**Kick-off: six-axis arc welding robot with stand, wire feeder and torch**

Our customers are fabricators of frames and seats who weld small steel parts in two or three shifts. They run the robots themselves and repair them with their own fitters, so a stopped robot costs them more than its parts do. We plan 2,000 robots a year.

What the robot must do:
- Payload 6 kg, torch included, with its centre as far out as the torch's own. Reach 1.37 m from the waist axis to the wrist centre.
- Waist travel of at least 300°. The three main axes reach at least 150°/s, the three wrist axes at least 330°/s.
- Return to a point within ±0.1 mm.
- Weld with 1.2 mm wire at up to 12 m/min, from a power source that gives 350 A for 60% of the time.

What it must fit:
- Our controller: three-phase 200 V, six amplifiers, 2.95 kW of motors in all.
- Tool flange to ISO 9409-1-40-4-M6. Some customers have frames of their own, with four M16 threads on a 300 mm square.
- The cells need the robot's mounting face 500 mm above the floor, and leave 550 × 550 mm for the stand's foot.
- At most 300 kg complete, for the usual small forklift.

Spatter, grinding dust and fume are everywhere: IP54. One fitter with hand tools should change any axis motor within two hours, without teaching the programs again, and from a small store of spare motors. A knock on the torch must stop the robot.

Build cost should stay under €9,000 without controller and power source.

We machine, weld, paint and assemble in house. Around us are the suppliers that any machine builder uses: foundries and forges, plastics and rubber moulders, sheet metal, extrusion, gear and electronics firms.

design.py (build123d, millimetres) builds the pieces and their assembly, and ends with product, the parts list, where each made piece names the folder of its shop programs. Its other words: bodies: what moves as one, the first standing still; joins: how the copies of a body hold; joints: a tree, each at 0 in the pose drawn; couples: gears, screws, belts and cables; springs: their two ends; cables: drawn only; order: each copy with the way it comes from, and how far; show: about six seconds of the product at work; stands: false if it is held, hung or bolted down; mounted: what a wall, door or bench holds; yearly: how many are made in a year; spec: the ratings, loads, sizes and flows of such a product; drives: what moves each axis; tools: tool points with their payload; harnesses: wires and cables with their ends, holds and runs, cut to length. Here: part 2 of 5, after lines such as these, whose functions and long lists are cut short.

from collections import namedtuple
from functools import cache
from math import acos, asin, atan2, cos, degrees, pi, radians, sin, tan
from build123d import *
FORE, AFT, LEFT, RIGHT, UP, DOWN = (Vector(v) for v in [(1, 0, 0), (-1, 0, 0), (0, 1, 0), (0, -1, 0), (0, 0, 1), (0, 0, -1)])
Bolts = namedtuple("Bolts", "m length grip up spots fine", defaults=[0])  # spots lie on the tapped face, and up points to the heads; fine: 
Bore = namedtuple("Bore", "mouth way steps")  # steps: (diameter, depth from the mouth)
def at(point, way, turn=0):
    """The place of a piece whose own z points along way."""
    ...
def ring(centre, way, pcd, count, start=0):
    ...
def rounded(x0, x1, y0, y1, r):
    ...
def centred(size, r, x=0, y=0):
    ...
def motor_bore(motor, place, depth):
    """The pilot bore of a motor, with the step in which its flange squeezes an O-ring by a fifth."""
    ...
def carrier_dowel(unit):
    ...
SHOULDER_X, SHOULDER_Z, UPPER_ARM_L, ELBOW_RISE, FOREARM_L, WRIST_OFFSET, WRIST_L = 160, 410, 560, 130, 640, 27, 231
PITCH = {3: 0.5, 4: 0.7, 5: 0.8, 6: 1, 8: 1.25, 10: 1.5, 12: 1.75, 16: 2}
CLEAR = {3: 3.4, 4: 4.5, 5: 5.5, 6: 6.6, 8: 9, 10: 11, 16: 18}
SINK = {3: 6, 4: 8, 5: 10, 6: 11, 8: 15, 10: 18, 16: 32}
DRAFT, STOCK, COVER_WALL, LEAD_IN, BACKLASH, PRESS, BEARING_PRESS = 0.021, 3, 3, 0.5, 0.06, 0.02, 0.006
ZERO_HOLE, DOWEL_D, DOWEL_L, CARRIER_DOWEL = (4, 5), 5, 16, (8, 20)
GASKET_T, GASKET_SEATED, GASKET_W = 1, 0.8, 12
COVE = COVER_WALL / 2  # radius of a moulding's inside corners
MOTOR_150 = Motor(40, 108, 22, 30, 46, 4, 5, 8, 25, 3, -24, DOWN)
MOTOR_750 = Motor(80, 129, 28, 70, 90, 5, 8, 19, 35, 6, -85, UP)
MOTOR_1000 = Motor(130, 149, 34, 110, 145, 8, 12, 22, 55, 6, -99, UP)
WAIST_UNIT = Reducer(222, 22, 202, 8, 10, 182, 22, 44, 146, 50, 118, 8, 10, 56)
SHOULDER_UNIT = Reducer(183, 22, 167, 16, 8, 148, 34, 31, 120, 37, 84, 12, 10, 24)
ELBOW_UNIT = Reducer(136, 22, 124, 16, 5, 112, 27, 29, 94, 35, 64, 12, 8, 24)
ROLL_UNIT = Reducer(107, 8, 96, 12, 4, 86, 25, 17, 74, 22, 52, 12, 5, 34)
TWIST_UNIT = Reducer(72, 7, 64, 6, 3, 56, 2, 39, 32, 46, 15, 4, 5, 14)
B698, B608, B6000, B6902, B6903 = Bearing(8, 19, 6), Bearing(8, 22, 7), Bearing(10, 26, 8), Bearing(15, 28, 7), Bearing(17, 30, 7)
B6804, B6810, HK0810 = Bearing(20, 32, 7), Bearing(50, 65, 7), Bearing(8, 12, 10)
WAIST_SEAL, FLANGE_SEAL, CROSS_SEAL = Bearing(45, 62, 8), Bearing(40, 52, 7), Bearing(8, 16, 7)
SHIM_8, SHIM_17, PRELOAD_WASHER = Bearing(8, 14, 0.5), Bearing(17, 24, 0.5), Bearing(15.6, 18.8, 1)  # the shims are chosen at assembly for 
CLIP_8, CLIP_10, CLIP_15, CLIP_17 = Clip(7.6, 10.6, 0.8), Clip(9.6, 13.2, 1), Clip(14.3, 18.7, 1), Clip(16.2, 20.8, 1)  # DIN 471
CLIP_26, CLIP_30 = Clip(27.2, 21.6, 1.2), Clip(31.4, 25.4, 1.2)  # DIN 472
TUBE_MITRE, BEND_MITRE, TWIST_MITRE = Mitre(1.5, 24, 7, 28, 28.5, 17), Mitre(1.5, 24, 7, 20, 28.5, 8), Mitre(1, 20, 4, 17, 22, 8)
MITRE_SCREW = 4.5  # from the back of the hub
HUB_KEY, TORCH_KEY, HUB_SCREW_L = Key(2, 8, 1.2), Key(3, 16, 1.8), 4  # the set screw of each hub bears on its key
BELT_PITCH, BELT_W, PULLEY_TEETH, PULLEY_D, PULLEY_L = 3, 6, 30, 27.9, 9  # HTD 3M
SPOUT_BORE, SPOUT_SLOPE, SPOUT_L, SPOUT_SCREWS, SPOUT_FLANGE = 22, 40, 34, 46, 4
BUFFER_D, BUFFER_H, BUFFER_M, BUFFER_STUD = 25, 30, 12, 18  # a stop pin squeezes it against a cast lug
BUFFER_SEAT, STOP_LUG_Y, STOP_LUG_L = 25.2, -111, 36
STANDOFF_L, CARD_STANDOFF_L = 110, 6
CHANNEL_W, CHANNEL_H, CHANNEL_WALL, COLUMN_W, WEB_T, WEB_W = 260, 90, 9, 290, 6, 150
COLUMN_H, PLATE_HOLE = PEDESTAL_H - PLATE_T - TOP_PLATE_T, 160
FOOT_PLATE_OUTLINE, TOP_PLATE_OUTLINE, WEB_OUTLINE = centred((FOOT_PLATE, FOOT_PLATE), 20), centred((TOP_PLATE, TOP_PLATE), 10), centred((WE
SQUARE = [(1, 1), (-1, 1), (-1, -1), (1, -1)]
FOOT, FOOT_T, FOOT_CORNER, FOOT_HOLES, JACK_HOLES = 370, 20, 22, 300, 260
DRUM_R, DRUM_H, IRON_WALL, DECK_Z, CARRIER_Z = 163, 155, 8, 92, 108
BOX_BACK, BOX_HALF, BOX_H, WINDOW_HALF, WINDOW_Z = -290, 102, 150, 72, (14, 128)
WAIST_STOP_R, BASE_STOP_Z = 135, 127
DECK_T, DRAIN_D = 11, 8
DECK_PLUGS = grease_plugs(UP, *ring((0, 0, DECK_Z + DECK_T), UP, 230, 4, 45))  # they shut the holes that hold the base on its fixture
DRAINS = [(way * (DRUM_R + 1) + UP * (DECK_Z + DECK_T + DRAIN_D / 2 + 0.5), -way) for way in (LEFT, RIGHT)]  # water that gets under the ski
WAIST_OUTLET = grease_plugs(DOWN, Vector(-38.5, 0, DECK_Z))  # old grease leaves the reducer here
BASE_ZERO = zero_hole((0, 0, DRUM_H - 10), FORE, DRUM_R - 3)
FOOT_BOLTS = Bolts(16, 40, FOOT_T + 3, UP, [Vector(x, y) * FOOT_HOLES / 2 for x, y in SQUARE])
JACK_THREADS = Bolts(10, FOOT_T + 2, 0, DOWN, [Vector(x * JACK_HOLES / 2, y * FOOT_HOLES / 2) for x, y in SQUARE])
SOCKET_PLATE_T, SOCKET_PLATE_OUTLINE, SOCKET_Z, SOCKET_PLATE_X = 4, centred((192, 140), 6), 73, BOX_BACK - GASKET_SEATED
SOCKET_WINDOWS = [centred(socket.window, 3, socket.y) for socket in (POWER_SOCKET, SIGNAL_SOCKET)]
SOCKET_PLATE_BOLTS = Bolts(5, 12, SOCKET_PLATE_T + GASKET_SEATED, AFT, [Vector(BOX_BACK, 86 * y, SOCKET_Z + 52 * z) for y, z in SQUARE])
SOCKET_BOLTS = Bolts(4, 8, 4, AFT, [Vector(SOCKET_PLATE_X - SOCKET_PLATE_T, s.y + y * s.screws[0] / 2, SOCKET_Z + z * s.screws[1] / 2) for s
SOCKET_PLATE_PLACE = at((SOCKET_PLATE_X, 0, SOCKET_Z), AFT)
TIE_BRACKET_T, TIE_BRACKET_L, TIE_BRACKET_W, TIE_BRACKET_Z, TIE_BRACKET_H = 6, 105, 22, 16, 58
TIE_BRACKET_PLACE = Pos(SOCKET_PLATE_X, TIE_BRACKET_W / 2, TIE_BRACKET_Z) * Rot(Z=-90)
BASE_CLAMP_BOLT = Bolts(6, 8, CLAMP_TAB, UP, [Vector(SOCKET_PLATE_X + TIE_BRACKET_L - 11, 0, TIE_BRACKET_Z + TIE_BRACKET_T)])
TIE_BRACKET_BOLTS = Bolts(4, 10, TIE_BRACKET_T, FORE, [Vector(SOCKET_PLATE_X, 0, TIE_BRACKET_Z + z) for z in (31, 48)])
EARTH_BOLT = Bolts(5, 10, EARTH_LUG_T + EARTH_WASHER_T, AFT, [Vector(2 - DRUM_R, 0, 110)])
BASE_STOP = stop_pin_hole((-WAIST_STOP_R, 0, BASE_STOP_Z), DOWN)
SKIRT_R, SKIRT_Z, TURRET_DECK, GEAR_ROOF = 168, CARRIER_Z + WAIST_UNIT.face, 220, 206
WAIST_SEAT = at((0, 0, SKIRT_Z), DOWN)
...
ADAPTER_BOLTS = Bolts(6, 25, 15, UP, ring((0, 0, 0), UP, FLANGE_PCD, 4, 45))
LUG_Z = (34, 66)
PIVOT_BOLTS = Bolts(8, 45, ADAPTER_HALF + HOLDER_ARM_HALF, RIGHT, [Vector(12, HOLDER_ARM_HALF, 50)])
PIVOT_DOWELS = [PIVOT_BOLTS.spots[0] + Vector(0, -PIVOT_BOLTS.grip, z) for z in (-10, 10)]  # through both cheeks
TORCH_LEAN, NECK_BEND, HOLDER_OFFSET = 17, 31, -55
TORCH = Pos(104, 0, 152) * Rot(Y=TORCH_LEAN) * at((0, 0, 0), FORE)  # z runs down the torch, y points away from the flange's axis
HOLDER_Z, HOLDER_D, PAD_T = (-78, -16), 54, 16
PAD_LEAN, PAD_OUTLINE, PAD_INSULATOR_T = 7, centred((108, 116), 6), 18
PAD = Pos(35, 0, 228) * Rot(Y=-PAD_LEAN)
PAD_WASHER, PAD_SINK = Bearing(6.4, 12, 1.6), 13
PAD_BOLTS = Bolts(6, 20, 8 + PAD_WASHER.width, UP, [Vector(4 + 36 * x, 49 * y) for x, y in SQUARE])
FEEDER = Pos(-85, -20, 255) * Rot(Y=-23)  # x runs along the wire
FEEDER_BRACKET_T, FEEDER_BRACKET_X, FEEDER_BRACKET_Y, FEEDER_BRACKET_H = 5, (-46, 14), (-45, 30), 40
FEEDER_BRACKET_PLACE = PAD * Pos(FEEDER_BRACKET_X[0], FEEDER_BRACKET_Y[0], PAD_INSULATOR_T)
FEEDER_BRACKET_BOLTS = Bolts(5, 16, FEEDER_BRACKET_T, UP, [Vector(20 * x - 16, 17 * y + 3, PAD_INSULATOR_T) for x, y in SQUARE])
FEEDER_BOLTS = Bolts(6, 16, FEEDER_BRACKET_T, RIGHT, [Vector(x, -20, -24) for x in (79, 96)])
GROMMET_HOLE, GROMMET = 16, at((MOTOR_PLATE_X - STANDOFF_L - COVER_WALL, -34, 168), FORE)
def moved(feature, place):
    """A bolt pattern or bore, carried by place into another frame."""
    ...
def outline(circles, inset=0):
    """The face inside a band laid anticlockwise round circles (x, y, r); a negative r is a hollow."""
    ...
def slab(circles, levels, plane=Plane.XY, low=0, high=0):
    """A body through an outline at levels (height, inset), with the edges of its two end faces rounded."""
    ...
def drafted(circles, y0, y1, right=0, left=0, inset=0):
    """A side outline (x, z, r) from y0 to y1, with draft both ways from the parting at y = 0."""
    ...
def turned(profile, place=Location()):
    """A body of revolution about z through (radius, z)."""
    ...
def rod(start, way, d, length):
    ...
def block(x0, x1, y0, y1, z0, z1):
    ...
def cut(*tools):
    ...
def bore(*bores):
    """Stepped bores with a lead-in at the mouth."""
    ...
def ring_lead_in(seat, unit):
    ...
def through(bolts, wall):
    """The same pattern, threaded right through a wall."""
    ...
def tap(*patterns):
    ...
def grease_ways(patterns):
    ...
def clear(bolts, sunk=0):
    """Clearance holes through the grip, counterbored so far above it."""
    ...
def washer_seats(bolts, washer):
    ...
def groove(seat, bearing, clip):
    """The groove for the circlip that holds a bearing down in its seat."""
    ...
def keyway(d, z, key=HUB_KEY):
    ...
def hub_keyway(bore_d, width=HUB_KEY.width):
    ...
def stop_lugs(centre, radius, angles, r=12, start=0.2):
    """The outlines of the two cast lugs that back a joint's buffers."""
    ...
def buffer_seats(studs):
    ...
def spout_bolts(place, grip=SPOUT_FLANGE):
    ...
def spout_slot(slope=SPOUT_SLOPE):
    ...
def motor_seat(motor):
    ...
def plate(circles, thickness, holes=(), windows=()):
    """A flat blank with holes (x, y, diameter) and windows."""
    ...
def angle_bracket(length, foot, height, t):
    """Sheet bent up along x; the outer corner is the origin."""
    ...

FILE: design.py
def make_column_channel():
    with BuildPart() as channel:
        with BuildSketch():
            Rectangle(CHANNEL_W, CHANNEL_H, align=(Align.CENTER, Align.MIN))
            with Locations((0, CHANNEL_WALL)):
                Rectangle(CHANNEL_W - 2 * CHANNEL_WALL, CHANNEL_H, align=(Align.CENTER, Align.MIN), mode=Mode.SUBTRACT)
        extrude(amount=COLUMN_H)
    return channel.part


def make_column_web():
    return plate(WEB_OUTLINE, WEB_T)


# ================================================================ castings: the body as cast, its core, then the machining
@cache
def base_casting():
    with BuildPart() as base:
        top, inner = DRUM_H + STOCK, DRUM_R - IRON_WALL - 4
        add(turned([(0, -STOCK), (DRUM_R, -STOCK), (DRUM_R - 4, top), (inner, top), (inner - 2, 108), (inner - 7, DECK_Z + DECK_T), (84, DECK_Z + DECK_T), (81, CARRIER_Z + 6), (0, CARRIER_Z + 6)]))
        add(slab(centred((FOOT, FOOT), FOOT_CORNER), [(-STOCK, 0), (FOOT_T + 2, 0.6)], high=4))
        fillet(base.edges().filter_by(GeomType.CIRCLE).filter_by(lambda e: e.radius > 100 and abs(e.center().Z - FOOT_T - 2) < 0.1), 6)
        box = slab(rounded(BOX_BACK - 5.5, -100, -BOX_HALF, BOX_HALF, 14), [(-STOCK, 0), (BOX_H, DRAFT * BOX_H)], high=6)
        add(box - rod((0, 0, DECK_Z), UP, 2 * inner + 6, DRUM_H))
        add(slab([(-WAIST_STOP_R, 0, 20)], [(DECK_Z, 0), (BASE_STOP_Z + STOCK, 2)]))
        for angle in (45, 135, 225, 315):  # ribs toward the four corners of the foot
            add(slab([(150, 0, 7), (180, 0, 7)], [(FOOT_T, 0), (DRUM_H - 15, 3)]).split(Plane((187, 0, FOOT_T), z_dir=(1, 0, 0.24)), Keep.BOTTOM).split(Plane.YZ.offset(inner + 2)).rotate(Axis.Z, angle))
    return base.part


@cache
def base_core():
    with BuildPart() as core:
        add(slab([(0, 0, DRUM_R - IRON_WALL - 1)], [(-30, 1), (-STOCK, 0), (DECK_Z, 2)], high=6))
        add(slab([(0, 0, 22)], [(DECK_Z - 1, 0), (CARRIER_Z + 30, 1.5)]))
        cut(slab([(-WAIST_STOP_R, 0, 17), (-DRUM_R, 0, 17)], [(DECK_Z - 10, 1), (DECK_Z + 1, 0)]))  # boss of the stop pin
        room = slab(rounded(BOX_BACK + 14, -90, 10 - BOX_HALF, BOX_HALF - 10, 10), [(IRON_WALL, 0), (BOX_H - IRON_WALL, 2)], low=4, high=4)
        add(room - rod((0, 0, DECK_Z - 8), UP, 2 * DRUM_R - 4, DRUM_H))
        add(slab(rounded(-WINDOW_HALF, WINDOW_HALF, *WINDOW_Z, 10), [(BOX_BACK - 20, 0), (BOX_BACK + 20, 0)], Plane.YZ))
        add(slab(rounded(BOX_BACK - 34, BOX_BACK - 2, -WINDOW_HALF - 5, WINDOW_HALF + 5, 6), [(-STOCK, 0), (WINDOW_Z[1] + 6, 2.8)]))
    return core.part


def make_base():
    with BuildPart() as base:
        add(base_casting())
        cut(base_core())
        add(block(BOX_BACK, FOOT, -FOOT, FOOT, 0, DRUM_H), mode=Mode.INTERSECT)
        cut(rod(CARRIER_BORE.mouth, UP, 176, 10), rod(BASE_STOP.mouth, UP, BUFFER_D + 3, 10))
        cut(*[rod(p, way, DRAIN_D, 22) for p, way in DRAINS])
        bore(CARRIER_BORE, BASE_STOP, BASE_ZERO)
        clear(FOOT_BOLTS._replace(grip=FOOT_T), 5)
        clear(WAIST_CARRIER_BOLTS, 5)
        tap(JACK_THREADS, SOCKET_PLATE_BOLTS, EARTH_BOLT)
        grease_ways([DECK_PLUGS, WAIST_OUTLET])
    return base.part


@cache
def turret_casting():
    with BuildPart() as turret:
        add(turned([(0, 140), (SKIRT_R, 140), (SKIRT_R, TURRET_DECK - 3), (60, TURRET_DECK + 22), (0, TURRET_DECK + 22)]))
        fillet(turret.edges().filter_by(GeomType.CIRCLE).group_by(Axis.Z)[1], 9)
        add(drafted(rounded(-200, 200, SKIRT_Z - 5.5, 300, 10), -SKIRT_R - 1, SKIRT_R + 1), mode=Mode.INTERSECT)
        add(drafted(TOWER, *TOWER_Y, 9, 9))
        add(drafted([(SHOULDER_X, SHOULDER_Z, BARREL_R)], BARREL_Y[0] - STOCK, BARREL_Y[1] + STOCK))
        add([drafted([(p.X, p.Z, 13.5)], BARREL_Y[0] - STOCK, -10) for p in SHOULDER_BUFFERS.spots])
        add([drafted(lug, STOP_LUG_Y, -10) for lug in stop_lugs(*SHOULDER_STOPS)])
    return turret.part


@cache
def turret_cores():
    axis = at((SHOULDER_X, 0, SHOULDER_Z), LEFT)
    with BuildPart() as tower:
        add(drafted([(-30, TURRET_DECK + 10, 10), (155, TURRET_DECK + 10, 10), (SHOULDER_X + 30, 320, 20), (60, 352, 10), (-30, 352, 10)], TOWER_Y[0] + IRON_WALL, TOWER_Y[1] - IRON_WALL, 5, 5, -2))
        cut(block(-200, 300, -200, 200, 0, TURRET_DECK), turned([(0, -90), (BARREL_R - 4, -90), (BARREL_R - 4, 18), (0, 18)], axis))
        cut(*[slab(pad, [(51, 3), (80, 0)], Plane.XZ) for pad in stop_lugs(*SHOULDER_STOPS, 22, 0)])  # the wall is thicker under the lugs
        add(turned([(0, -110), (70, -110), (71, -84), (71, -46), (75, -42), (75, -12), (52, -6), (52, 18), (88, 18), (91, 21), (89, 105), (0, 105)], axis))
        cut(*[slab([(p.X, p.Z, 9), (1.3 * p.X - 0.3 * SHOULDER_X, 1.3 * p.Z - 0.3 * SHOULDER_Z, 12)], [(-BARREL_Y[1] - STOCK, 0), (-10, 0)], Plane.XZ) for p in CAP_STANDOFFS.spots])
        add(rod((0, 0, TURRET_DECK), UP, 2 * HOOD_R + 6, 200) & drafted([(-190, 200, 8), (TOWER_BACK - 5, 200, 8), (TOWER_BACK - 9, 362, 8), (-190, 362, 8)], -SKIRT_R, SKIRT_R))
        cut(slab(motor_seat(MOTOR_750), [(-STOCK, 0.6), (0, 0.3)], Plane(WAIST_MOTOR)))
    with BuildPart() as skirt:
        outer, roof = SKIRT_R - IRON_WALL, TURRET_DECK - 12
        add(turned([(0, 100), (outer, 100), (outer, roof - 6), (outer - 6, roof), (124, roof), (118, roof - 6), (118, 152), (88, 152), (88, 178), (53, 178), (53, GEAR_ROOF - STOCK), (0, GEAR_ROOF - STOCK)]))
        cut(slab([(WAIST_STOP_R, 0, 17), (110, 0, 20)], [(152, 0), (TURRET_DECK, 0)]))
        add(drafted(rounded(-200, 200, 120, 300, 10), -SKIRT_R, SKIRT_R), mode=Mode.INTERSECT)
    return tower.part, skirt.part


def make_turret():
    with BuildPart() as turret:
        add(turret_casting())
        for core in turret_cores():
            cut(core)
        cut(block(-200, 300, -200, 200, 0, SKIRT_Z), rod(SHOULDER_SEAT.position, RIGHT, 2 * BARREL_R - 1, 10), block(0, 300, BARREL_Y[1], 100, 280, 520))
        cut(slab(motor_seat(MOTOR_750), [(-5, 0), (0, 0)], Plane(WAIST_MOTOR)), slab(shoulder_motor_seat(), [(-8, 0), (0, 0)], Plane(SHOULDER_MOTOR)))
        cut(*[rod(p, UP, 32, 12) for p in EYE_BOLTS.spots], rod(TURRET_SPOUT.position, LEFT, SPOUT_BORE + 6, IRON_WALL + 1))
        bore(WAIST_BORE, WAIST_MOTOR_BORE, SHOULDER_BORE, SHOULDER_MOTOR_BORE, TURRET_STOP, *TURRET_ZEROS)
        ring_lead_in(WAIST_SEAT, WAIST_UNIT)
        ring_lead_in(SHOULDER_SEAT, SHOULDER_UNIT)
        buffer_seats(SHOULDER_BUFFERS)
        tap(WAIST_CASE_BOLTS, WAIST_MOTOR_BOLTS, SHOULDER_CASE_BOLTS, SHOULDER_MOTOR_BOLTS, CAP_STANDOFFS)
        tap(EYE_BOLTS, TURRET_CLAMP_BOLT, HOOD_BOLTS, CARD_BRACKET_BOLTS, spout_bolts(TURRET_SPOUT))
        grease_ways(TURRET_PLUGS)
    return turret.part


def shoulder_motor_seat():
    return centred((MOTOR_1000.square + 3, MOTOR_1000.square + 3), 20)


def facet_bolts(facet):
    return Bolts(4, 10, SHEET_T + GASKET_SEATED, UP, [ring((0, 0, 0), UP, facet.radius + facet.opening + 2, 1, a)[0] for a in (125, 235)])


def facet_spout(facet):
    return Pos(facet.spout, 0) * Rot(Z=180)


def facet_threads(facet):
    return [through(bolts, 11) for bolts in (moved(facet_bolts(facet), facet.place), spout_bolts(facet.place * facet_spout(facet)))]


def arm_body(face, wall):
    """The bowed body of the upper arm, or its hollow: upright sides, two bevels up to the crown, and a sloping facet at each end."""
    with BuildPart() as body:
        levels = [(-face, 0.4 + wall), (-ARM_PARTING, wall), (-ARM_SHOULDER - 0.4 * wall, SHOULDER_INSET + wall), (-ARM_CROWN - wall, CROWN_INSET + 0.4 * wall)]
        add(slab(ARM_OUTLINE, levels, Plane.XZ))
        fillet([e for e in body.edges().filter_by(GeomType.CIRCLE) if e.center().Y < ARM_PARTING - 1], 16 - wall)
        for facet in (LOW, HIGH):
            split(bisect_by=Plane(facet.place).offset(-1.3 * wall), keep=Keep.BOTTOM)
    return body.part


@cache
def upper_arm_casting():
    return arm_body(ARM_FACE + STOCK, 0)


@cache
def upper_arm_core():
    with BuildPart() as core:
        add(arm_body(ARM_FACE - ALU_WALL, ALU_WALL))
        floor = HUB_FLOOR + 2 - ARM_FACE
        for facet, z, pad in ((LOW, 0, SHOULDER_STOP_R + 14), (HIGH, UPPER_ARM_L, ELBOW_STOP_R + 14)):
            cut(turned([(0, 100), (pad + 50, 100), (pad, floor), (0, floor)], at((0, 0, z), RIGHT)))
            add(slab([(0, z, facet.opening + 2)], [(floor, 0), (250, 3)], Plane.XZ))
        cut(*[slab([(pin.mouth.X, pin.mouth.Z, 22)], [(100, 0), (160, 2)], Plane.XZ, high=6) for pin in ARM_STOPS])
        add(slab(centred(HATCH_HOLE, 12, *HATCH_AT), [(90, 1), (130, 0)], Plane.XZ))
    return core.part


def arm_dowel_holes():
    return [moved(carrier_dowel(unit)[0], place) for unit, place in ((SHOULDER_UNIT, SHOULDER_CARRIER), (ELBOW_UNIT, ELBOW_CARRIER))]


def spare_bolts():
    """A screw on the front bevel beside each cover; it shuts a thread for the user's hose clips."""
    x, height, hollow = ARM_OUTLINE[1]
    rise, run, patterns = ARM_SHOULDER - ARM_CROWN, CROWN_INSET - SHOULDER_INSET, []
    for z, inward in SPARE_THREADS:
        angle = asin((height - z) / (inward - hollow))
        out = Vector(cos(angle), 0, sin(angle))
        spot = Vector(x, ARM_SHOULDER - rise * (inward - SHOULDER_INSET) / run, height) - out * (inward - hollow)
        patterns.append(Bolts(8, 10, 0, (out * rise + RIGHT * run).normalized(), [spot]))
    return patterns


def make_upper_arm():
    with BuildPart() as arm:
        add(upper_arm_casting())
        cut(upper_arm_core())
        split(bisect_by=Plane.XZ.offset(-ARM_FACE))
        r, sink = TOOLING_D / 2, TOOLING_SINK[0] / 2
        hole = turned([(0, 0), (sink, 0), (sink, TOOLING_SINK[1]), (r, TOOLING_SINK[1] + 0.6 * (sink - r)), (r, HUB_FLOOR + 3), (0, HUB_FLOOR + 3)])
        cut(*[hole.moved(at(p, RIGHT)) for p in TOOLING_HOLES])
        bore(*ARM_PILOTS, *ARM_STOPS, *ARM_ZEROS, *arm_dowel_holes())
        for bolts, washer, spot_face in HUB_SEATS:
            clear(bolts)
            cut(*[rod(p, RIGHT, spot_face, 3) for p in washer_seats(bolts, washer)])
        tap(HATCH_BOLTS, ARM_CLAMP_BOLTS, *spare_bolts())
        for facet in (LOW, HIGH):
            cut(slab(spout_slot(), [(-13, 0), (1, 0)], Plane(facet.place * facet_spout(facet))))
            tap(*facet_threads(facet))
    return arm.part


@cache
def elbow_casting():
    with BuildPart() as housing:
        add(drafted(ELBOW_BOX, ELBOW_RIGHT, ELBOW_LEFT + STOCK, 8, 8))
        add(drafted(ELBOW_GUSSET, -52, ELBOW_LEFT + STOCK, 5, 0))
        add(drafted([(0, 0, ELBOW_HUB_R)], ELBOW_SEAT.position.Y - STOCK, -10))
        add([drafted([(0, 0, 30), *pad[::side]], ELBOW_SEAT.position.Y + 2, 0) for pad, side in zip(stop_lugs(*ELBOW_STOPS, 15.5, 0), (1, -1))])
        add([drafted([(p.X, p.Z, 13.5)], ELBOW_SEAT.position.Y - STOCK, -10) for p in ELBOW_BUFFERS.spots])
        add([drafted(lug, STOP_LUG_Y, -10) for lug in stop_lugs(*ELBOW_STOPS)])
        add(turned([(0, 90), (70, 90), (70, 106), (64, ELBOW_NOSE + 2), (0, ELBOW_NOSE + 5)], at((0, 0, ELBOW_RISE), FORE)))
    return housing.part


@cache
def elbow_core():
    with BuildPart() as core:
        add(turned([(0, -110), (52, -110), (53, -86), (53, -38), (32, -34), (32, -15), (66, -15), (70, -11), (67, 115), (0, 115)], at((0, 0, 0), LEFT)))
        cut(*[slab([(p.X, p.Z, 8)], [(-ELBOW_LEFT - STOCK, 0), (20, 0)], Plane.XZ) for p in SIDE_COVER_BOLTS.spots[:2]])
        add(drafted(rounded(-55, MOTOR_PLATE_X + MOTOR_PLATE_T - STOCK, 79, 201, 8), -66, 76, 5, 5))  # room of the wrist motors
        add(slab(rounded(-12, 26, 45, 90, 8), [(-70, 0), (10, 0)], Plane.XZ))  # cable way to the elbow motor
        bend, twist, roll = [(*tuple(WRIST_MOTORS[name].position)[:2], PINION_ROOM) for name in ("bend", "twist", "roll")]
        add(slab([bend, (0, 0, WHEEL_ROOM), twist, roll, (0, 0, WHEEL_ROOM)], [(0, 0), (24, 0)], Plane(MOTOR_PLATE_PLACE)))
        add(slab(GEAR_CHAMBER, [(20, 0), (50, 0)], Plane(MOTOR_PLATE_PLACE), 2, 3))
        add(slab(rounded(56, 86, 150, 215, 8), [(-62, 0), (58, 0)], Plane.XZ, 5, 5) - rod((80, 0, ELBOW_RISE), FORE, 116, 20))  # room for the grease
        add(turned([(0, 70), (39.5, 70), (39.5, 110), (51, 111), (51, 150), (0, 153)], at((0, 0, ELBOW_RISE), FORE)))
    return core.part


def plate_dowel_bores():
    return [moved(Bore(Vector(x, y, MOTOR_PLATE_T), UP, [(DOWEL_D, DOWEL_L / 2)]), MOTOR_PLATE_PLACE) for x, y in PLATE_DOWELS]


def make_elbow_housing():
    with BuildPart() as housing:
        add(elbow_casting())
        cut(elbow_core())
        add(block(-100, ELBOW_NOSE, ARM_FACE, ELBOW_LEFT, -100, 300), mode=Mode.INTERSECT)
        cut(rod(ELBOW_SEAT.position, RIGHT, 2 * ELBOW_HUB_R, 10))
        buffer_seats(ELBOW_BUFFERS)
        cut(block(-100, ELBOW_BACK, -100, 100, REAR_COVER_Z[0] - 0.5, 300))
        cut(block(-100, 100, -100, 100, 0, 20).moved(PAD))
        cut(slab(motor_seat(MOTOR_750), [(-5, 0), (0, 0)], Plane(ELBOW_MOTOR)), slab(rounded(*MOTOR_PLATE, MOTOR_PLATE_R), [(0, -1), (MOTOR_PLATE_T, -1)], Plane(MOTOR_PLATE_PLACE)))
        cut(slab(spout_slot(), [(-10, 0), (1, 0)], Plane(ELBOW_SPOUT)))
        cut(*[rod(p, way, d, ELBOW_WEB_T / 2) for p in EXPANDER_SEATS for way, d in ((RIGHT, EXPANDER_D), (LEFT, MOTOR_750.m - PITCH[MOTOR_750.m]))])
        cut(rod(GEAR_PLUG.spots[0], RIGHT, GEAR_PLUG_SEAT, 2))
        bore(ELBOW_BORE, ELBOW_MOTOR_BORE, ROLL_BORE, *plate_dowel_bores(), *ELBOW_ZEROS)
        ring_lead_in(ELBOW_SEAT, ELBOW_UNIT)
        ring_lead_in(ROLL_SEAT, ROLL_UNIT)
        tap(ELBOW_CASE_BOLTS, ELBOW_MOTOR_BOLTS, ROLL_CASE_BOLTS, SIDE_COVER_BOLTS, spout_bolts(ELBOW_SPOUT))
        tap(moved(PLATE_STANDOFFS, MOTOR_PLATE_PLACE), moved(PAD_BOLTS, PAD), GEAR_PLUG, ELBOW_CLAMP_BOLT)
        grease_ways(ELBOW_PLUGS)
    return housing.part


@cache
def forearm_tube_casting():
    root, waist, collar, spigot = ROLL_FLANGE_D / 2, TUBE_D / 2, COLLAR_D / 2, FORK_SPIGOT_D / 2 + STOCK
    with BuildPart() as tube:
        with BuildSketch():
            with BuildLine():
                Polyline((ROOT_X + 10, root), (ROOT_X - 2, root), (ROOT_X - 5, 0), (FORK_SPIGOT_X + 4, 0), (FORK_SPIGOT_X + 2, spigot), (COLLAR_X + 4, spigot), (COLLAR_X + 2, collar), (COLLAR_X - 7, collar))
                TangentArc((350, waist), (COLLAR_X - 7, collar), tangent=(1, 0))
                Line((350, waist), (245, waist))
                TangentArc((245, waist), (ROOT_X + 10, root), tangent=(-1, 0))
            make_face()
        revolve(axis=Axis.X)
    return tube.part


@cache
def forearm_tube_core():
    wide = TUBE_D / 2 - ALU_WALL
    return turned([(0, 112), (30, 115), (30, 158), (33, 165), (33, 200), (wide, 230), (wide, 388), (28, 399), (12, 404), (12, 478), (0, 480)], at((0, 0, 0), FORE))


def flute_planes():
    return [Plane((0, 0, 0), FORE, (0, p.Y, p.Z)).offset(FLUTE_FLOOR) for p in ROOT_BOLTS.spots]


def make_forearm_tube():
    with BuildPart() as tube:
        add(forearm_tube_casting())
        cut(forearm_tube_core())
        r = FORK_SPIGOT_D / 2 - 0.01
        add(turned([(0, ROOT_X), (70, ROOT_X), (70, COLLAR_X), (r, COLLAR_X), (r, FORK_SPIGOT_X - LEAD_IN), (r - LEAD_IN, FORK_SPIGOT_X), (0, FORK_SPIGOT_X)], at((0, 0, 0), FORE)), mode=Mode.INTERSECT)
        bore(ROOT_BORE, TUBE_BEARING_BORE, ROOT_DOWEL[0], COLLAR_DOWEL[1])
        groove(TUBE_BEARING_BORE, B6903, CLIP_30)
        cut(*[slab(FLUTE, [(0, 0), (15, 0)], plane) for plane in flute_planes()])
        clear(ROOT_BOLTS)
        tap(COLLAR_BOLTS)
    return tube.part


@cache
def fork_casting():
    with BuildPart() as fork:
        add(drafted(FORK, -FORK_HALF - STOCK, FORK_HALF + STOCK))
        add(turned([(0, COLLAR_X - 5), (COLLAR_D / 2, COLLAR_X - 2), (COLLAR_D / 2, 490), (0, 490)], at((0, 0, 0), FORE)))
    return fork.part


@cache
def fork_cores():
    with BuildPart() as chamber:
        add(turned([(0, 382), (22, 385), (22, 460), (0, 460)], at((0, 0, 0), FORE)))
        add(slab([(468, -27, 12), (512, -27, 12), (527, -6, 14), (499, 29, 10), (468, 27, 12)], [(-31, 0), (31, 0)], Plane.XZ, 5, 5))
        add([turned([(0, 20), (18, 20), (16, 80), (0, 80)], cross) for cross in (BEND_CROSS, TWIST_CROSS)])
        cut(rod(PILOT_BEARING.mouth, FORE, 29, 20))
    with BuildPart() as slot:
        with BuildSketch(Plane.XZ) as gap:
            Polygon(*SLOT_FLOOR, (730, -75), (730, 75), align=None)
            fillet(gap.vertices().sort_by_distance(SLOT_FLOOR[1])[0], 20)
        extrude(amount=SLOT_HALF, both=True)
        add(drafted(rounded(490, 720, -74, 74, 8), -50, 50), mode=Mode.INTERSECT)
        add(drafted([(FOREARM_L, 0, 28)], -80, 80))
    return chamber.part, slot.part


def notch(up):
    return rounded(*NOTCH_X, *sorted((up * NOTCH_Z, up * 70)), NOTCH_R)

def make_fork():
    with BuildPart() as fork:
        add(fork_casting())
        for core in fork_cores():
            cut(core)
        add(block(COLLAR_X, 800, -FORK_HALF, FORK_HALF, -100, 100), mode=Mode.INTERSECT)
        cut(*[slab(notch(z), [(y * NOTCH_Y, 0), (y * 60, 0)], Plane.XZ) for y, z in SQUARE])
        bore(FORK_BORE, COLLAR_DOWEL[0], FORK_ZERO, BEND_BORE, TRUNNION_SEAT, moved(CARTRIDGE_BORE, BEND_CROSS), moved(CARTRIDGE_BORE, TWIST_CROSS))
        clear(COLLAR_BOLTS)
        cut(*[rod(PILOT_BEARING.mouth + FORE * depth, AFT, d, 20) for d, depth in PILOT_BEARING.steps])
        grease_ways(FORK_PLUGS)
        tap(BEND_CASE_BOLTS, *FORK_COVER_BOLTS, moved(CARTRIDGE_BOLTS, BEND_CROSS), moved(CARTRIDGE_BOLTS, TWIST_CROSS))
        tap(*[moved(ECCENTRIC_BOLT, place) for place in IDLER_PLACES])
    return fork.part


@cache
def wrist_casting():
    with BuildPart() as body:
        add(drafted(WRIST_BODY, -WRIST_HALF, WRIST_HALF, 14, 14))
        split(bisect_by=Plane.YZ.offset(WRIST_FACE), keep=Keep.BOTTOM)
        add(drafted([(0, 0, WRIST_BARREL_R)], -WRIST_HALF - STOCK, WRIST_HALF + STOCK))
        add(drafted(WRIST_PANEL, -WRIST_PANEL_Y, WRIST_PANEL_Y, 1, 1))
        add(slab(WRIST_RING, [(-20, 0), (20, 0)], Plane(NOSE_PLACE)) & drafted(rounded(WRIST_FACE - WRIST_RING_T - 1, WRIST_FACE + 5, -50, 100, 3), -50, 50))
    return body.part


@cache
def wrist_cores():
    barrel = turned([(0, -60), (31, -60), (32, -28), (8, -28), (8, -12), (15.5, -12), (14, 60), (0, 60)], at((0, 0, 0), LEFT))
    return barrel, drafted(rounded(58, 190, 19, 56, 18), -23, 23, 16, 16)


def gear_pocket():
    return [(0, 0, GEAR_POCKET_R), (0, -WRIST_OFFSET, GEAR_POCKET_R)]


def make_wrist_body():
    with BuildPart() as body:
        add(wrist_casting())
        cut(*wrist_cores())
        cut(*[rod(way * WRIST_HALF, way, 2 * WRIST_BARREL_R + 4, 10) for way in (LEFT, RIGHT)])
        r = NOSE_BORE / 2 - 0.01
        cut(turned([(0, NOSE_SPIGOT), (r - LEAD_IN, NOSE_SPIGOT), (r, NOSE_SPIGOT - LEAD_IN), (r, 0), (80, 0), (80, 20), (0, 20)], NOSE_PLACE))
        cut(slab(gear_pocket(), [(GEAR_POCKET_X - WRIST_FACE, 0), (5, 0)], Plane(NOSE_PLACE)))
        bore(WRIST_RIGHT_BORE, WRIST_LEFT_BORE, LAY_BORE, WRIST_ZERO, *WRIST_PLUGS)
        grease_ways(WRIST_GREASE)
        groove(LAY_BORE, B6000, CLIP_26)
        clear(BEND_OUTPUT_BOLTS)
        tap(moved(TRUNNION_BOLTS, TRUNNION), moved(NOSE_BOLTS, NOSE_PLACE))
    return body.part


# ================================================================ moulded covers: each form gives the outside, or with a wall the room inside
def blend(cover, bolts, radius):
    """Round the seam that the last feature has made, except on the rim that the screws hold down."""
    fillet([e for e in cover.edges(Select.NEW) if (e @ 0.5 - bolts.spots[0]).dot(bolts.up) > GASKET_T], radius)


def scallops(cover, bolts, ways, wall):
    """Wells round the screws at a cover's rim, each open to one side."""
    r, floor = SINK[bolts.m] / 2 + 1 + wall, bolts.grip - 2 * wall
    for p, out in zip(bolts.spots, ways):
        cut(slab([(0, 0, r), (12, 0, r + 2)], [(floor, 0), (floor + 45, -1.5)], Plane(p, out, bolts.up), low=COVE))
        if wall:
            blend(cover, bolts, COVE)


def hood_form(wall=0):
    deck = Plane.XY.offset(TURRET_DECK)
    with BuildPart() as hood:
        corner = ring((0, 0, 0), UP, 2 * (HOOD_R - 14), 1, 102)[0]
        add(slab([(0, 0, HOOD_R), (corner.X, -corner.Y, 14), (corner.X, corner.Y, 14)], [(0, wall), (HOOD_STEP - wall, 1 + wall)], deck, high=8 - wall))
        with BuildPart() as dome:
            loft([outline(HOOD, wall).moved(Pos(0, s * (HOOD_HALF - wall), TURRET_DECK) * Rot(X=90 + 1.5 * s)) for s in (1, -1)], ruled=True)
            add(turned([(0, HOOD_BACK[0][1]), *[(r - wall, z) for r, z in HOOD_BACK], (0, HOOD_BACK[1][1])], deck.location), mode=Mode.INTERSECT)
            fillet(dome.faces().filter_by(GeomType.CONE)[0].edges().sort_by(Axis.Z)[-1], HOOD_BACK_ROUND - wall)
            sides = dome.faces().sort_by(Axis.Y)
            fillet([e for e in sides[0].edges() + sides[-1].edges() if e.center().Z > TURRET_DECK], 10 - wall)
            split(bisect_by=deck)
        blend(hood, HOOD_BOLTS, COVE + wall)
        scallops(hood, HOOD_BOLTS, [(p.X, p.Y, 0) for p in HOOD_BOLTS.spots], wall)
    return hood.part


def hood_window():
    return slab(rounded(-50, 10, *HOOD_WINDOW_Y, 12), [(TURRET_DECK, 0), (TURRET_DECK + HOOD_WINDOW_H, HOOD_WINDOW_H * tan(radians(HOOD_WINDOW_LEAN)))], high=COVER_WALL)


def make_turret_hood():
    with BuildPart() as hood:
        add(hood_form())
        cut(hood_form(COVER_WALL))
        cut(hood_window())
        clear(HOOD_BOLTS)
    return hood.part


def cover_bolts(standoffs):
    """The screws that hold a cover on its standoffs."""
    return Bolts(standoffs.m, 10, COVER_WALL, standoffs.up, [p + standoffs.up * (standoffs.grip + STANDOFF_L) for p in standoffs.spots])


def shoulder_cap_form(wall=0):
    return slab([(0, 0, BARREL_R - 1)], [(GASKET_SEATED, wall), (STANDOFF_L + COVER_WALL - wall, 2 + wall)], Plane(at((SHOULDER_X, BARREL_Y[1], SHOULDER_Z), LEFT)), high=11 - wall)


def make_shoulder_cap():
    with BuildPart() as cap:
        add(shoulder_cap_form())
        cut(shoulder_cap_form(COVER_WALL))
        clear(cover_bolts(CAP_STANDOFFS))
    return cap.part


def side_cover_form(wall=0):
    with BuildPart() as cover:
        add(slab(SIDE_COVER, [(wall - ELBOW_LEFT - SIDE_COVER_H, 0.4 + wall), (-ELBOW_LEFT - GASKET_SEATED, wall)], Plane.XZ, low=5 - wall))
        add(slab([(0, 0, SIDE_BOSS[0])], [(SIDE_COVER_H - 4, wall), (SIDE_BOSS_H - wall, SIDE_BOSS[0] - SIDE_BOSS[1] + 0.7 * wall)], Plane(at((0, ELBOW_LEFT, 0), LEFT)), high=8 - wall))
        blend(cover, SIDE_COVER_BOLTS, COVE + wall)
        scallops(cover, SIDE_COVER_BOLTS, [AFT, DOWN, FORE, UP], wall)
    return cover.part


def make_elbow_side_cover():
    with BuildPart() as cover:
        add(side_cover_form())
        cut(side_cover_form(COVER_WALL))
        clear(SIDE_COVER_BOLTS)
    return cover.part


def rear_cover_form(wall=0):
    return slab(rounded(*REAR_COVER_Y, *REAR_COVER_Z, 14), [(MOTOR_PLATE_X - STANDOFF_L - COVER_WALL + wall, 1.2 + wall), (ELBOW_BACK - GASKET_SEATED, wall)], Plane.YZ, low=9 - wall)


def make_elbow_rear_cover():
    with BuildPart() as cover:
        add(rear_cover_form())
        cut(rear_cover_form(COVER_WALL))
        clear(moved(cover_bolts(PLATE_STANDOFFS), MOTOR_PLATE_PLACE))
        cut(rod(GROMMET.position, FORE, GROMMET_HOLE, COVER_WALL))
    return cover.part


def fork_cover_form(wall=0):
    with BuildPart() as cover:
        add(slab(FORK, [(0, FORK_COVER_INSET + wall), (11 - 0.6 * wall, FORK_COVER_INSET + 0.4 + wall), (FORK_COVER_H - wall, 22 + 0.2 * wall)], Plane(at((0, FORK_COVER_Y, 0), LEFT))))
        fillet([e for e in cover.edges() if e.bounding_box().size.Y < 0.1 and e.center().Y > FORK_COVER_Y + 1], 6 - wall)
        scallops(cover, FORK_COVER_BOLTS[0], [UP, DOWN, FORE, UP, DOWN], wall)
    return cover.part


@cache
def make_fork_cover():
    with BuildPart() as cover:
        add(fork_cover_form())
        cut(fork_cover_form(COVER_WALL))
        clear(FORK_COVER_BOLTS[0])
    return cover.part


# ================================================================ sheet pieces
def holes_of(*patterns):
    return [(p.X, p.Y, CLEAR[bolts.m]) for bolts in patterns for p in bolts.spots]


def arm_cover_blank(facet):
    """Outline, holes and cable slot of a teardrop cover."""
    return [(0, 0, facet.radius), (facet.spout + 2, 0, 30)], holes_of(facet_bolts(facet), spout_bolts(facet_spout(facet))), [[(facet.spout - x, y, r) for x, y, r in spout_slot()]]


def arm_cover(facet):
    shape, holes, windows = arm_cover_blank(facet)
    return plate(shape, SHEET_T, holes, windows)


def make_lower_arm_cover():
    return arm_cover(LOW)


def make_upper_arm_cover():
    return arm_cover(HIGH)


def make_arm_hatch():
    return plate(HATCH_OUTLINE, SHEET_T, holes_of(moved(HATCH_BOLTS, HATCH_PLACE.inverse())))


def socket_plate_threads():
    return [moved(bolts, SOCKET_PLATE_PLACE.inverse()) for bolts in (SOCKET_BOLTS, TIE_BRACKET_BOLTS)]


def make_socket_plate():
    tapped = [(p.X, p.Y, bolts.m) for bolts in socket_plate_threads() for p in bolts.spots]
    return plate(SOCKET_PLATE_OUTLINE, SOCKET_PLATE_T, holes_of(moved(SOCKET_PLATE_BOLTS, SOCKET_PLATE_PLACE.inverse())) + tapped, SOCKET_WINDOWS)


def make_harness_bracket():
    with BuildPart() as bracket:
        add(angle_bracket(TIE_BRACKET_W, TIE_BRACKET_L, TIE_BRACKET_H, TIE_BRACKET_T))
        clear(moved(TIE_BRACKET_BOLTS, TIE_BRACKET_PLACE.inverse()))
        cut(rod(moved(BASE_CLAMP_BOLT, TIE_BRACKET_PLACE.inverse()).spots[0], DOWN, BASE_CLAMP_BOLT.m, TIE_BRACKET_T))
    return bracket.part


def card_posts(z):
    return Bolts(3, 6, 0, UP, [Vector(x * CARD_HOLES[0] / 2, y * CARD_HOLES[1] / 2, z) for x, y in SQUARE])


def make_card_bracket():
    with BuildPart() as bracket:
        add(angle_bracket(CARD_BRACKET_L, CARD_BRACKET_FOOT, CARD_BRACKET_H, CARD_BRACKET_T))
        clear(moved(CARD_BRACKET_BOLTS, CARD_BRACKET_PLACE.inverse()))
        cut(*[rod(p, RIGHT, 3, CARD_BRACKET_T) for p in moved(card_posts(-CARD_STANDOFF_L), CARD_BRACKET_PLACE.inverse() * CARD_PLACE).spots])
    return bracket.part


def make_feeder_bracket():
    with BuildPart() as bracket:
        add(angle_bracket(FEEDER_BRACKET_X[1] - FEEDER_BRACKET_X[0], FEEDER_BRACKET_Y[1] - FEEDER_BRACKET_Y[0], FEEDER_BRACKET_H, FEEDER_BRACKET_T))
        clear(moved(FEEDER_BRACKET_BOLTS, FEEDER_BRACKET_PLACE.inverse() * PAD))
        clear(moved(FEEDER_BOLTS, FEEDER_BRACKET_PLACE.inverse() * FEEDER))
    return bracket.part


def inset(circles, by):
    return [(x, y, r - by) for x, y, r in circles]


def side_holes(bolts):
    return [(p.X, p.Z, CLEAR[bolts.m]) for p in bolts.spots]


# Outline, holes and windows of each gasket
GASKETS = {
    "Fork gasket": (inset(FORK, FORK_COVER_INSET), side_holes(FORK_COVER_BOLTS[0]), [inset(FORK, FORK_COVER_INSET + GASKET_W)]),
    "Socket plate gasket": (SOCKET_PLATE_OUTLINE, holes_of(moved(SOCKET_PLATE_BOLTS, SOCKET_PLATE_PLACE.inverse())), [rounded(-WINDOW_HALF, WINDOW_HALF, SOCKET_Z - WINDOW_Z[1], SOCKET_Z - WINDOW_Z[0], 10)]),
    "Cap gasket": ([(0, 0, BARREL_R - 1)], [], [[(0, 0, BARREL_R - 9)]]),
    **{name: (*arm_cover_blank(facet)[:2], [*arm_cover_blank(facet)[2], [(0, 0, facet.opening)]]) for name, facet in (("Lower arm gasket", LOW), ("Upper arm gasket", HIGH))},
    "Hatch gasket": (HATCH_OUTLINE, holes_of(moved(HATCH_BOLTS, HATCH_PLACE.inverse())), [centred(HATCH_HOLE, 12)]),
    "Side cover gasket": (SIDE_COVER, side_holes(SIDE_COVER_BOLTS), [inset(SIDE_COVER, GASKET_W)]),
    "Rear cover gasket": (rounded(*REAR_COVER_Y, *REAR_COVER_Z, 14), [], [inset(rounded(*REAR_COVER_Y, *REAR_COVER_Z, 14), 5)]),
}


def gasket(name):
    shape, holes, windows = GASKETS[name]
    return plate(shape, GASKET_T, holes, windows)


@cache
def make_fork_gasket():
    return gasket("Fork gasket")


def make_socket_plate_gasket():
    return gasket("Socket plate gasket")


def make_cap_gasket():
    return gasket("Cap gasket")


def make_lower_arm_gasket():
    return gasket("Lower arm gasket")


def make_upper_arm_gasket():
    return gasket("Upper arm gasket")


def make_hatch_gasket():
    return gasket("Hatch gasket")


def make_side_cover_gasket():
    return gasket("Side cover gasket")


def make_rear_cover_gasket():
    return gasket("Rear cover gasket")


def hood_seal_corners():
    (inner, outer), lintel = HOOD_SEAL_Y, HOOD_SEAL_H - HOOD_SEAL_TOP
    half = [(inner, lintel), (inner, 0), (outer, 0), (outer, HOOD_SEAL_H)]
    return half + [(-x, y) for x, y in half[::-1]]


def make_hood_seal():
    with BuildPart() as seal:
        with BuildSketch():
            Polygon(*hood_seal_corners(), align=None)
        extrude(amount=HOOD_SEAL_T)
    return seal.part


def make_battery_card():
    return plate(centred(CARD, CARD_CORNER), CARD_T, [(p.X, p.Y, 3.2) for p in card_posts(0).spots] + [(CELL_X + x, cell + y, 2.65) for cell in CELL_Y for x, y in CELL_PEGS])


# ================================================================ gears and shafts
def toothed(gear):
    """The outline of an involute spur gear, 20 degrees, with a tooth on x."""
    pitch = gear.module * gear.teeth / 2
    base, root, tip = pitch * cos(radians(20)), pitch - 1.25 * gear.module, pitch + gear.module
    involute = lambda r: tan(acos(min(base / r, 1))) - acos(min(base / r, 1))
    half = lambda r: (pi * gear.module / 2 - BACKLASH) / (2 * pitch) + involute(pitch) - involute(r)
    point = lambda r, angle: Vector(r * cos(angle), r * sin(angle))
    foot, step, edges = max(base, root), 2 * pi / gear.teeth, []
    for a in (k * step for k in range(gear.teeth)):
        for s in (-1, 1):
            edges.append(Edge.make_three_point_arc(*(point(r, a + s * half(r)) for r in (foot, pitch, tip))))
            if foot > root:
                edges.append(Edge.make_line(point(root, a + s * half(root)), point(foot, a + s * half(foot))))
        edges.append(Edge.make_three_point_arc(*(point(tip, a + s * half(tip)) for s in (-1, 0, 1))))
        edges.append(Edge.make_three_point_arc(point(root, a + half(root)), point(root, a + step / 2), point(root, a + step - half(root))))
    return Face(Wire(edges))


def gear_profile(gear, pilot=0):
    """The turned blank: rim, hub, and the recess that centres it on a reducer's input."""
    tip, r, (low, high) = gear.module * (gear.teeth / 2 + 1), gear.bore / 2, gear.rim
    if not gear.hub:
        return [(r, 0), (pilot / 2, 0), (pilot / 2, low + LEAD_IN), (pilot / 2 + LEAD_IN, low), (tip, low), (tip, high), (r, high)]
    steps = sorted([(gear.hub, gear.hub_d / 2), (gear.rim, tip)])
    outside = [(radius, z) for span, radius in steps for z in span]
    low, high = outside[0][1], outside[-1][1]
    return [(r, low + 0.3), (r + 0.3, low), *outside, (r + 0.3, high), (r, high - 0.3)]


def spur_gear(gear, key=0, pilot=0, bolts=None):
    with BuildPart() as wheel:
        with BuildSketch(Plane.XY.offset(gear.rim[0])):
            add(toothed(gear))
        extrude(amount=gear.rim[1] - gear.rim[0])
        if gear.hub:
            add(rod((0, 0, gear.hub[0]), UP, gear.hub_d, gear.hub[1] - gear.hub[0]))
        add(turned([(r + 1 if r >= gear.hub_d / 2 > 0 or r > gear.module * gear.teeth / 2 else r, z) for r, z in gear_profile(gear, pilot)]), mode=Mode.INTERSECT)
        if key:
            cut(hub_keyway(gear.bore, key))
        if gear.screw:
            cut(rod((0, 0, gear.screw), set_screw_way(key), set_screw_m(gear), gear.hub_d))
        if bolts:
            clear(bolts, 10)
    return wheel.part


def set_screw_m(gear):
    return 6 if gear.hub_d > 30 else 4


def set_screw_way(key):
    """A hub's set screw stands over its key, and a motor pinion's beside it."""
    return FORE if key == HUB_KEY.width else LEFT


def make_waist_gear():
    return spur_gear(WAIST_GEAR, pilot=WAIST_INPUT_D, bolts=WAIST_GEAR_BOLTS)


def make_waist_pinion():
    return spur_gear(WAIST_PINION, MOTOR_750.key)


def make_roll_gear():
    return spur_gear(ROLL_GEAR, pilot=ROLL_INPUT_D, bolts=ROLL_GEAR_BOLTS)


def make_bend_gear():
    return spur_gear(BEND_GEAR, HUB_KEY.width)


def make_twist_gear():
    return spur_gear(TWIST_GEAR, HUB_KEY.width)


def make_roll_pinion():
    return spur_gear(ROLL_PINION, MOTOR_150.key)


def make_bend_pinion():
    return spur_gear(BEND_PINION, MOTOR_150.key)


def make_twist_pinion():
    return spur_gear(TWIST_PINION, MOTOR_150.key)


def make_wrist_gear():
    return spur_gear(WRIST_GEAR, HUB_KEY.width)


def clip_groove(r, clip, z):
    """The corners of a circlip's groove that starts at z."""
    return [(r, z), (clip.groove / 2, z), (clip.groove / 2, z + clip.thick + 0.1), (r, z + clip.thick + 0.1)]


def tube_shaft_profile():
    (x0, x1), r, nose, shoulder = TUBE_SHAFT_X, B6804.bore / 2, B6903.bore / 2, TUBE_BEARING_X[1]
    front = [(r, shoulder - LEAD_IN), (r - LEAD_IN, shoulder), (nose, shoulder), *clip_groove(nose, CLIP_17, TUBE_CLIP_X), (nose, x1 - LEAD_IN), (nose - LEAD_IN, x1)]
    cup = (HK0810.outside - PRESS) / 2
    seat = [(cup + 0.3, 0), (cup, 0.6), (cup, HK0810.width), (TUBE_SHAFT_BORE / 2, HK0810.width)]
    return [(r - LEAD_IN, x0), (r, x0 + LEAD_IN), *front, *[(s, x1 - x) for s, x in seat], *[(s, x0 + x) for s, x in seat[::-1]]]


def inner_shaft_profile():
    (x0, x1), r = INNER_SHAFT_X, B698.bore / 2
    grooves = [corner for x in sorted(INNER_CLIPS) for corner in clip_groove(r, CLIP_8, x)]
    return [(0, x0), (r - LEAD_IN, x0), (r, x0 + LEAD_IN), *grooves, (r, x1 - LEAD_IN), (r - LEAD_IN, x1), (0, x1)]


def cross_keys(mitre):
    return [mitre.back - MITRE_SCREW, PULLEY_KEY_Z]


def cross_shaft_profile(mitre):
    """Its collar lies between the mitre's shim and the inner bearing."""
    z0, z1, r, shoulder = mitre.back - 12, PULLEY_Z + PULLEY_L + 1, B698.bore / 2, mitre.back + SHIM_8.width
    collar = [(r, shoulder), (5.5, shoulder), (5.5, CROSS_BEARING_Z[0]), (r, CROSS_BEARING_Z[0])]
    return [(0, z0), (r - LEAD_IN, z0), (r, z0 + LEAD_IN), *collar, *clip_groove(r, CLIP_8, CROSS_BEARING_Z[1] + B698.width), (r, z1 - LEAD_IN), (r - LEAD_IN, z1), (0, z1)]


def lay_shaft_profile():
    (x0, x1), r, seat, (rear, front) = LAY_SHAFT_X, B608.bore / 2, B6000.bore / 2, LAY_BEARING_X
    middle = [(r, rear + B608.width), (6, rear + B608.width), (6, front), (seat, front), *clip_groove(seat, CLIP_10, front + B6000.width), (seat, WRIST_GEAR_X), (r, WRIST_GEAR_X)]
    return [(0, x0), (r - LEAD_IN, x0), (r, x0 + LEAD_IN), *middle, (r, x1 - LEAD_IN), (r - LEAD_IN, x1), (0, x1)]


def shaft(profile, diameters, places):
    with BuildPart() as bar:
        add(turned(profile))
        for d, z in zip(diameters, places):
            keyway(d, z)
    return bar.part


def make_tube_shaft():
    return shaft(tube_shaft_profile(), (B6804.bore, B6903.bore), TUBE_KEYS)


def make_inner_shaft():
    return shaft(inner_shaft_profile(), [B698.bore] * 2, INNER_KEYS)


@cache
def make_cross_shaft():
    return shaft(cross_shaft_profile(TWIST_MITRE), [B698.bore] * 2, cross_keys(TWIST_MITRE))


def make_bend_cross_shaft():
    return shaft(cross_shaft_profile(BEND_MITRE), [B698.bore] * 2, cross_keys(BEND_MITRE))


def make_lay_shaft():
    return shaft(lay_shaft_profile(), [B608.bore] * 2, LAY_KEYS)


# ================================================================ turned and milled pieces
def cable_tube_profile():
    (z0, z1), r, seat, inner = CABLE_TUBE_Z, WAIST_SEAL.bore / 2, CABLE_TUBE_SEAT / 2, CABLE_TUBE_BORE / 2
    collar = [(r, GEAR_ROOF - 2), (25, GEAR_ROOF - 2), (25, GEAR_ROOF), (seat, GEAR_ROOF), (seat, TURRET_DECK - LEAD_IN), (r, TURRET_DECK)]
    return [(inner, z0 + 1), (inner + 1, z0), (r - 0.7, z0), (r, z0 + 2), *collar, (r, z1), (inner + 1, z1), (inner, z1 - 1)]


def lathe_piece(profile):
    with BuildPart() as piece:
        with BuildSketch(Plane.XZ):
            Polygon(*profile, align=None)
        revolve()
    return piece.part


def make_cable_tube():
    return lathe_piece(cable_tube_profile())


def roll_flange_profile():
    r, spigot, pilot, seat, face = ROLL_FLANGE_D / 2, ROOT_SPIGOT / 2 - 0.01, ROLL_UNIT.output / 2, (B6804.outside - PRESS) / 2, ROOT_X - ROLL_FLANGE_X
    floor, top = TUBE_BEARING_X[0] - ROLL_FLANGE_X, face + PILOT
    outside = [(r - 1, 0), (r, 1), (r, face - LEAD_IN), (r - LEAD_IN, face), (spigot, face), (spigot, top - LEAD_IN), (spigot - LEAD_IN, top)]
    return [(14.5, PILOT), (pilot, PILOT), (pilot, LEAD_IN), (pilot + LEAD_IN, 0), *outside, (seat + LEAD_IN, top), (seat, top - LEAD_IN), (seat, floor), (14.5, floor)]


def make_roll_flange():
    with BuildPart() as flange:
        add(turned(roll_flange_profile()))
        clear(ROLL_OUTPUT_BOLTS, 10)
        tap(moved(ROOT_BOLTS, ROLL_FLANGE_PLACE.inverse()))
        bore(moved(ROOT_DOWEL[1], ROLL_FLANGE_PLACE.inverse()), ROLL_FLANGE_ZERO)
    return flange.part


def bearing_room():
    """A cartridge's boss and its inside: a bearing seat at each end, and between them the shoulder in which the seal sits."""
    r, boss, seal, (inner, outer) = B698.outside / 2, CARTRIDGE_BOSS / 2, CROSS_SEAL.outside / 2, CROSS_BEARING_Z
    shoulder = [(r, outer), (seal, outer), (seal, inner + B698.width), (r, inner + B698.width)]
    return [(boss, FORK_HALF), (boss, CARTRIDGE_TOP), (r + LEAD_IN, CARTRIDGE_TOP), (r, CARTRIDGE_TOP - LEAD_IN), *shoulder, (r, CARTRIDGE_Z + LEAD_IN), (r + LEAD_IN, CARTRIDGE_Z)]


def cartridge_profile():
    r, flange, seat = CARTRIDGE_D / 2 - 0.01, CARTRIDGE_FLANGE / 2, FORK_HALF - CARTRIDGE_FLANGE_T
    return [(r - LEAD_IN, CARTRIDGE_Z), (r, CARTRIDGE_Z + LEAD_IN), (r, seat), (flange, seat), (flange, FORK_HALF), *bearing_room()]


@cache
def make_bearing_cartridge():
    with BuildPart() as cartridge:
        add(turned(cartridge_profile()))
        clear(CARTRIDGE_BOLTS)
    return cartridge.part


def trunnion_profile():
    r, seat, lip = WRIST_LEFT_BORE.steps[0][0] / 2 - 0.01, (B6810.bore + BEARING_PRESS) / 2, TRUNNION_BEARING_Z + B6810.width
    journal = [(seat - LEAD_IN, WRIST_HALF), (seat, WRIST_HALF + LEAD_IN), (seat, lip), (seat + 2, lip), (seat + 2, FORK_HALF)]
    return [(r - LEAD_IN, CARTRIDGE_Z), (r, CARTRIDGE_Z + LEAD_IN), (r, WRIST_HALF), *journal, *bearing_room()]


def make_wrist_trunnion():
    with BuildPart() as trunnion:
        add(turned(trunnion_profile()))
        clear(TRUNNION_BOLTS)
    return trunnion.part


def spacer_profile():
    """It takes the tube shaft's circlip out of the plane of the bore's."""
    r, inner, length = 10.25, B6903.bore / 2 + 0.05, TUBE_CLIP_X - TUBE_BEARING_X[1] - B6903.width
    return [(inner, 0), (r, 0), (r, length), (inner, length)]


@cache
def make_bearing_spacer():
    return lathe_piece(spacer_profile())


def eccentric_profile():
    r, seat, top = ECCENTRIC_D / 2, (B6902.bore + BEARING_PRESS) / 2, ECCENTRIC_H
    return [(0, 0), (r, 0), (r, ECCENTRIC_FOOT), (seat, ECCENTRIC_FOOT), *clip_groove(seat, CLIP_15, ECCENTRIC_FOOT + B6902.width), (seat, top - LEAD_IN), (seat - LEAD_IN, top), (0, top)]


@cache
def make_idler_eccentric():
    with BuildPart() as eccentric:
        add(turned(eccentric_profile()))
        cut(*[block(ECCENTRIC_FLATS / 2, ECCENTRIC_D, -ECCENTRIC_D, ECCENTRIC_D, 0, ECCENTRIC_FLAT_H).rotate(Axis.Z, a) for a in (0, 180)])
        clear(ECCENTRIC_BOLT, 8)
    return eccentric.part


def nose_profile():
    flange, seal, seat = 55, FLANGE_SEAL.outside / 2, TWIST_SEAT_Z + TWIST_UNIT.thick
    outside = [(flange, 0), (flange, WRIST_RING_T), (NOSE_D[0] / 2, WRIST_RING_T), (NOSE_D[0] / 2, 16), (NOSE_D[1] / 2, NOSE_L - 1), (NOSE_D[1] / 2 - 1, NOSE_L)]
    front = [(seal + LEAD_IN, NOSE_L), (seal, NOSE_L - 1), (seal, NOSE_L - FLANGE_SEAL.width - 1), (23, NOSE_L - FLANGE_SEAL.width - 1)]
    return [*outside, *front, (23, 46), (TWIST_UNIT.body / 2, 46), (TWIST_UNIT.body / 2, seat), (NOSE_BORE / 2, seat), (NOSE_BORE / 2, LEAD_IN), (NOSE_BORE / 2 + LEAD_IN, 0)]

def make_wrist_nose():
    with BuildPart() as nose:
        add(turned(nose_profile()))
        add(slab(WRIST_RING, [(-1, 0), (NOSE_L + 1, 0)]), mode=Mode.INTERSECT)
        clear(NOSE_BOLTS)
        tap(TWIST_CASE_BOLTS)
        bore(NOSE_ZERO)
    return nose.part


def tool_flange_profile():
    (back, neck, rim), r, recess, pilot = FLANGE_Z, FLANGE_SEAL.bore / 2, FLANGE_RECESS / 2, TWIST_UNIT.output / 2
    floor = back + PILOT + TWIST_OUTPUT_BOLTS.grip
    outside = [(r - 0.7, back), (r, back + 2), (r, neck), (FLANGE_D / 2, neck), (FLANGE_D / 2, rim - LEAD_IN), (FLANGE_D / 2 - LEAD_IN, rim), (FLANGE_RIM / 2, rim), (FLANGE_RIM / 2, -LEAD_IN), (FLANGE_RIM / 2 - LEAD_IN, 0)]
    return [(3, back + PILOT), (pilot, back + PILOT), (pilot, back + LEAD_IN), (pilot + LEAD_IN, back), *outside, (recess + LEAD_IN, 0), (recess, -LEAD_IN), (recess, floor), (3, floor)]


def flange_dowel(way):
    return Bore(Vector(0, FLANGE_PCD / 2), way, [(FLANGE_DOWEL, 6)])


def make_tool_flange():
    with BuildPart() as flange:
        add(turned(tool_flange_profile()))
        clear(TWIST_OUTPUT_BOLTS)
        tap(ADAPTER_BOLTS)
        bore(flange_dowel(DOWN), FLANGE_ZERO)
    return flange.part


def motor_plate_bores():
    return [motor_bore(MOTOR_150, place, MOTOR_PLATE_T + 0.5) for place in WRIST_MOTORS.values()]


def make_motor_plate():
    with BuildPart() as mount:
        add(plate(rounded(*MOTOR_PLATE, MOTOR_PLATE_R), MOTOR_PLATE_T, holes_of(PLATE_STANDOFFS) + [(p.X, p.Y, WRIST_MOTOR_BOLTS.m) for p in WRIST_MOTOR_BOLTS.spots]))
        bore(PLATE_BEARING, *motor_plate_bores(), *[Bore(Vector(x, y, MOTOR_PLATE_T), DOWN, [(DOWEL_D, MOTOR_PLATE_T + 1)]) for x, y in PLATE_DOWELS])
    return mount.part


def make_feeder_insulator():
    with BuildPart() as pad:
        add(plate(PAD_OUTLINE, PAD_INSULATOR_T))
        clear(PAD_BOLTS)
        cut(*[rod(p, UP, PAD_SINK, PAD_INSULATOR_T) for p in washer_seats(PAD_BOLTS, PAD_WASHER)])
        tap(FEEDER_BRACKET_BOLTS)
    return pad.part


def adapter_outline():
    return [(0, 0, FLANGE_D / 2), (ADAPTER_HALF + 10, 24, -10), (ADAPTER_HALF - 3, LUG_Z[1] - 3, 3), (3 - ADAPTER_HALF, LUG_Z[1] - 3, 3), (-10 - ADAPTER_HALF, 24, -10)]


def clevis():
    return rounded(-HOLDER_ARM_HALF, HOLDER_ARM_HALF, LUG_Z[0] - 5, 90, 5)


def make_torch_adapter():
    with BuildPart() as adapter:
        add(slab(adapter_outline(), [(-PILOT, 0), (ADAPTER_T, 0)]))
        cut(slab(clevis(), [(-10, 0), (40, 0)]))
        bore(ADAPTER_RECESS, flange_dowel(UP))
        clear(ADAPTER_BOLTS, 15)
        cross = moved(PIVOT_BOLTS, FLANGE_PLACE.inverse())
        cut(*[rod(p, way, d, cross.grip) for p in cross.spots for way, d in ((cross.up, CLEAR[cross.m]), (-cross.up, cross.m))])
        cut(*[rod(p, LEFT, DOWEL_D, 2 * ADAPTER_HALF).moved(FLANGE_PLACE.inverse()) for p in PIVOT_DOWELS])
    return adapter.part


def holder_arm_outline():
    pad = [(TORCH * Pos(0, HOLDER_OFFSET + y, HOLDER_Z[0] - z)).position for y, z in [(-30, -8), (17, 4), (17, PAD_T - 4), (-14, PAD_T - 20)]]
    return [(9, LUG_Z[0] + 6, 6), (38, LUG_Z[0] + 13, 12), (pad[0].X, pad[0].Z, -8), (pad[1].X, pad[1].Z, 4), (pad[2].X, pad[2].Z, 4), (pad[3].X, pad[3].Z, 20)]
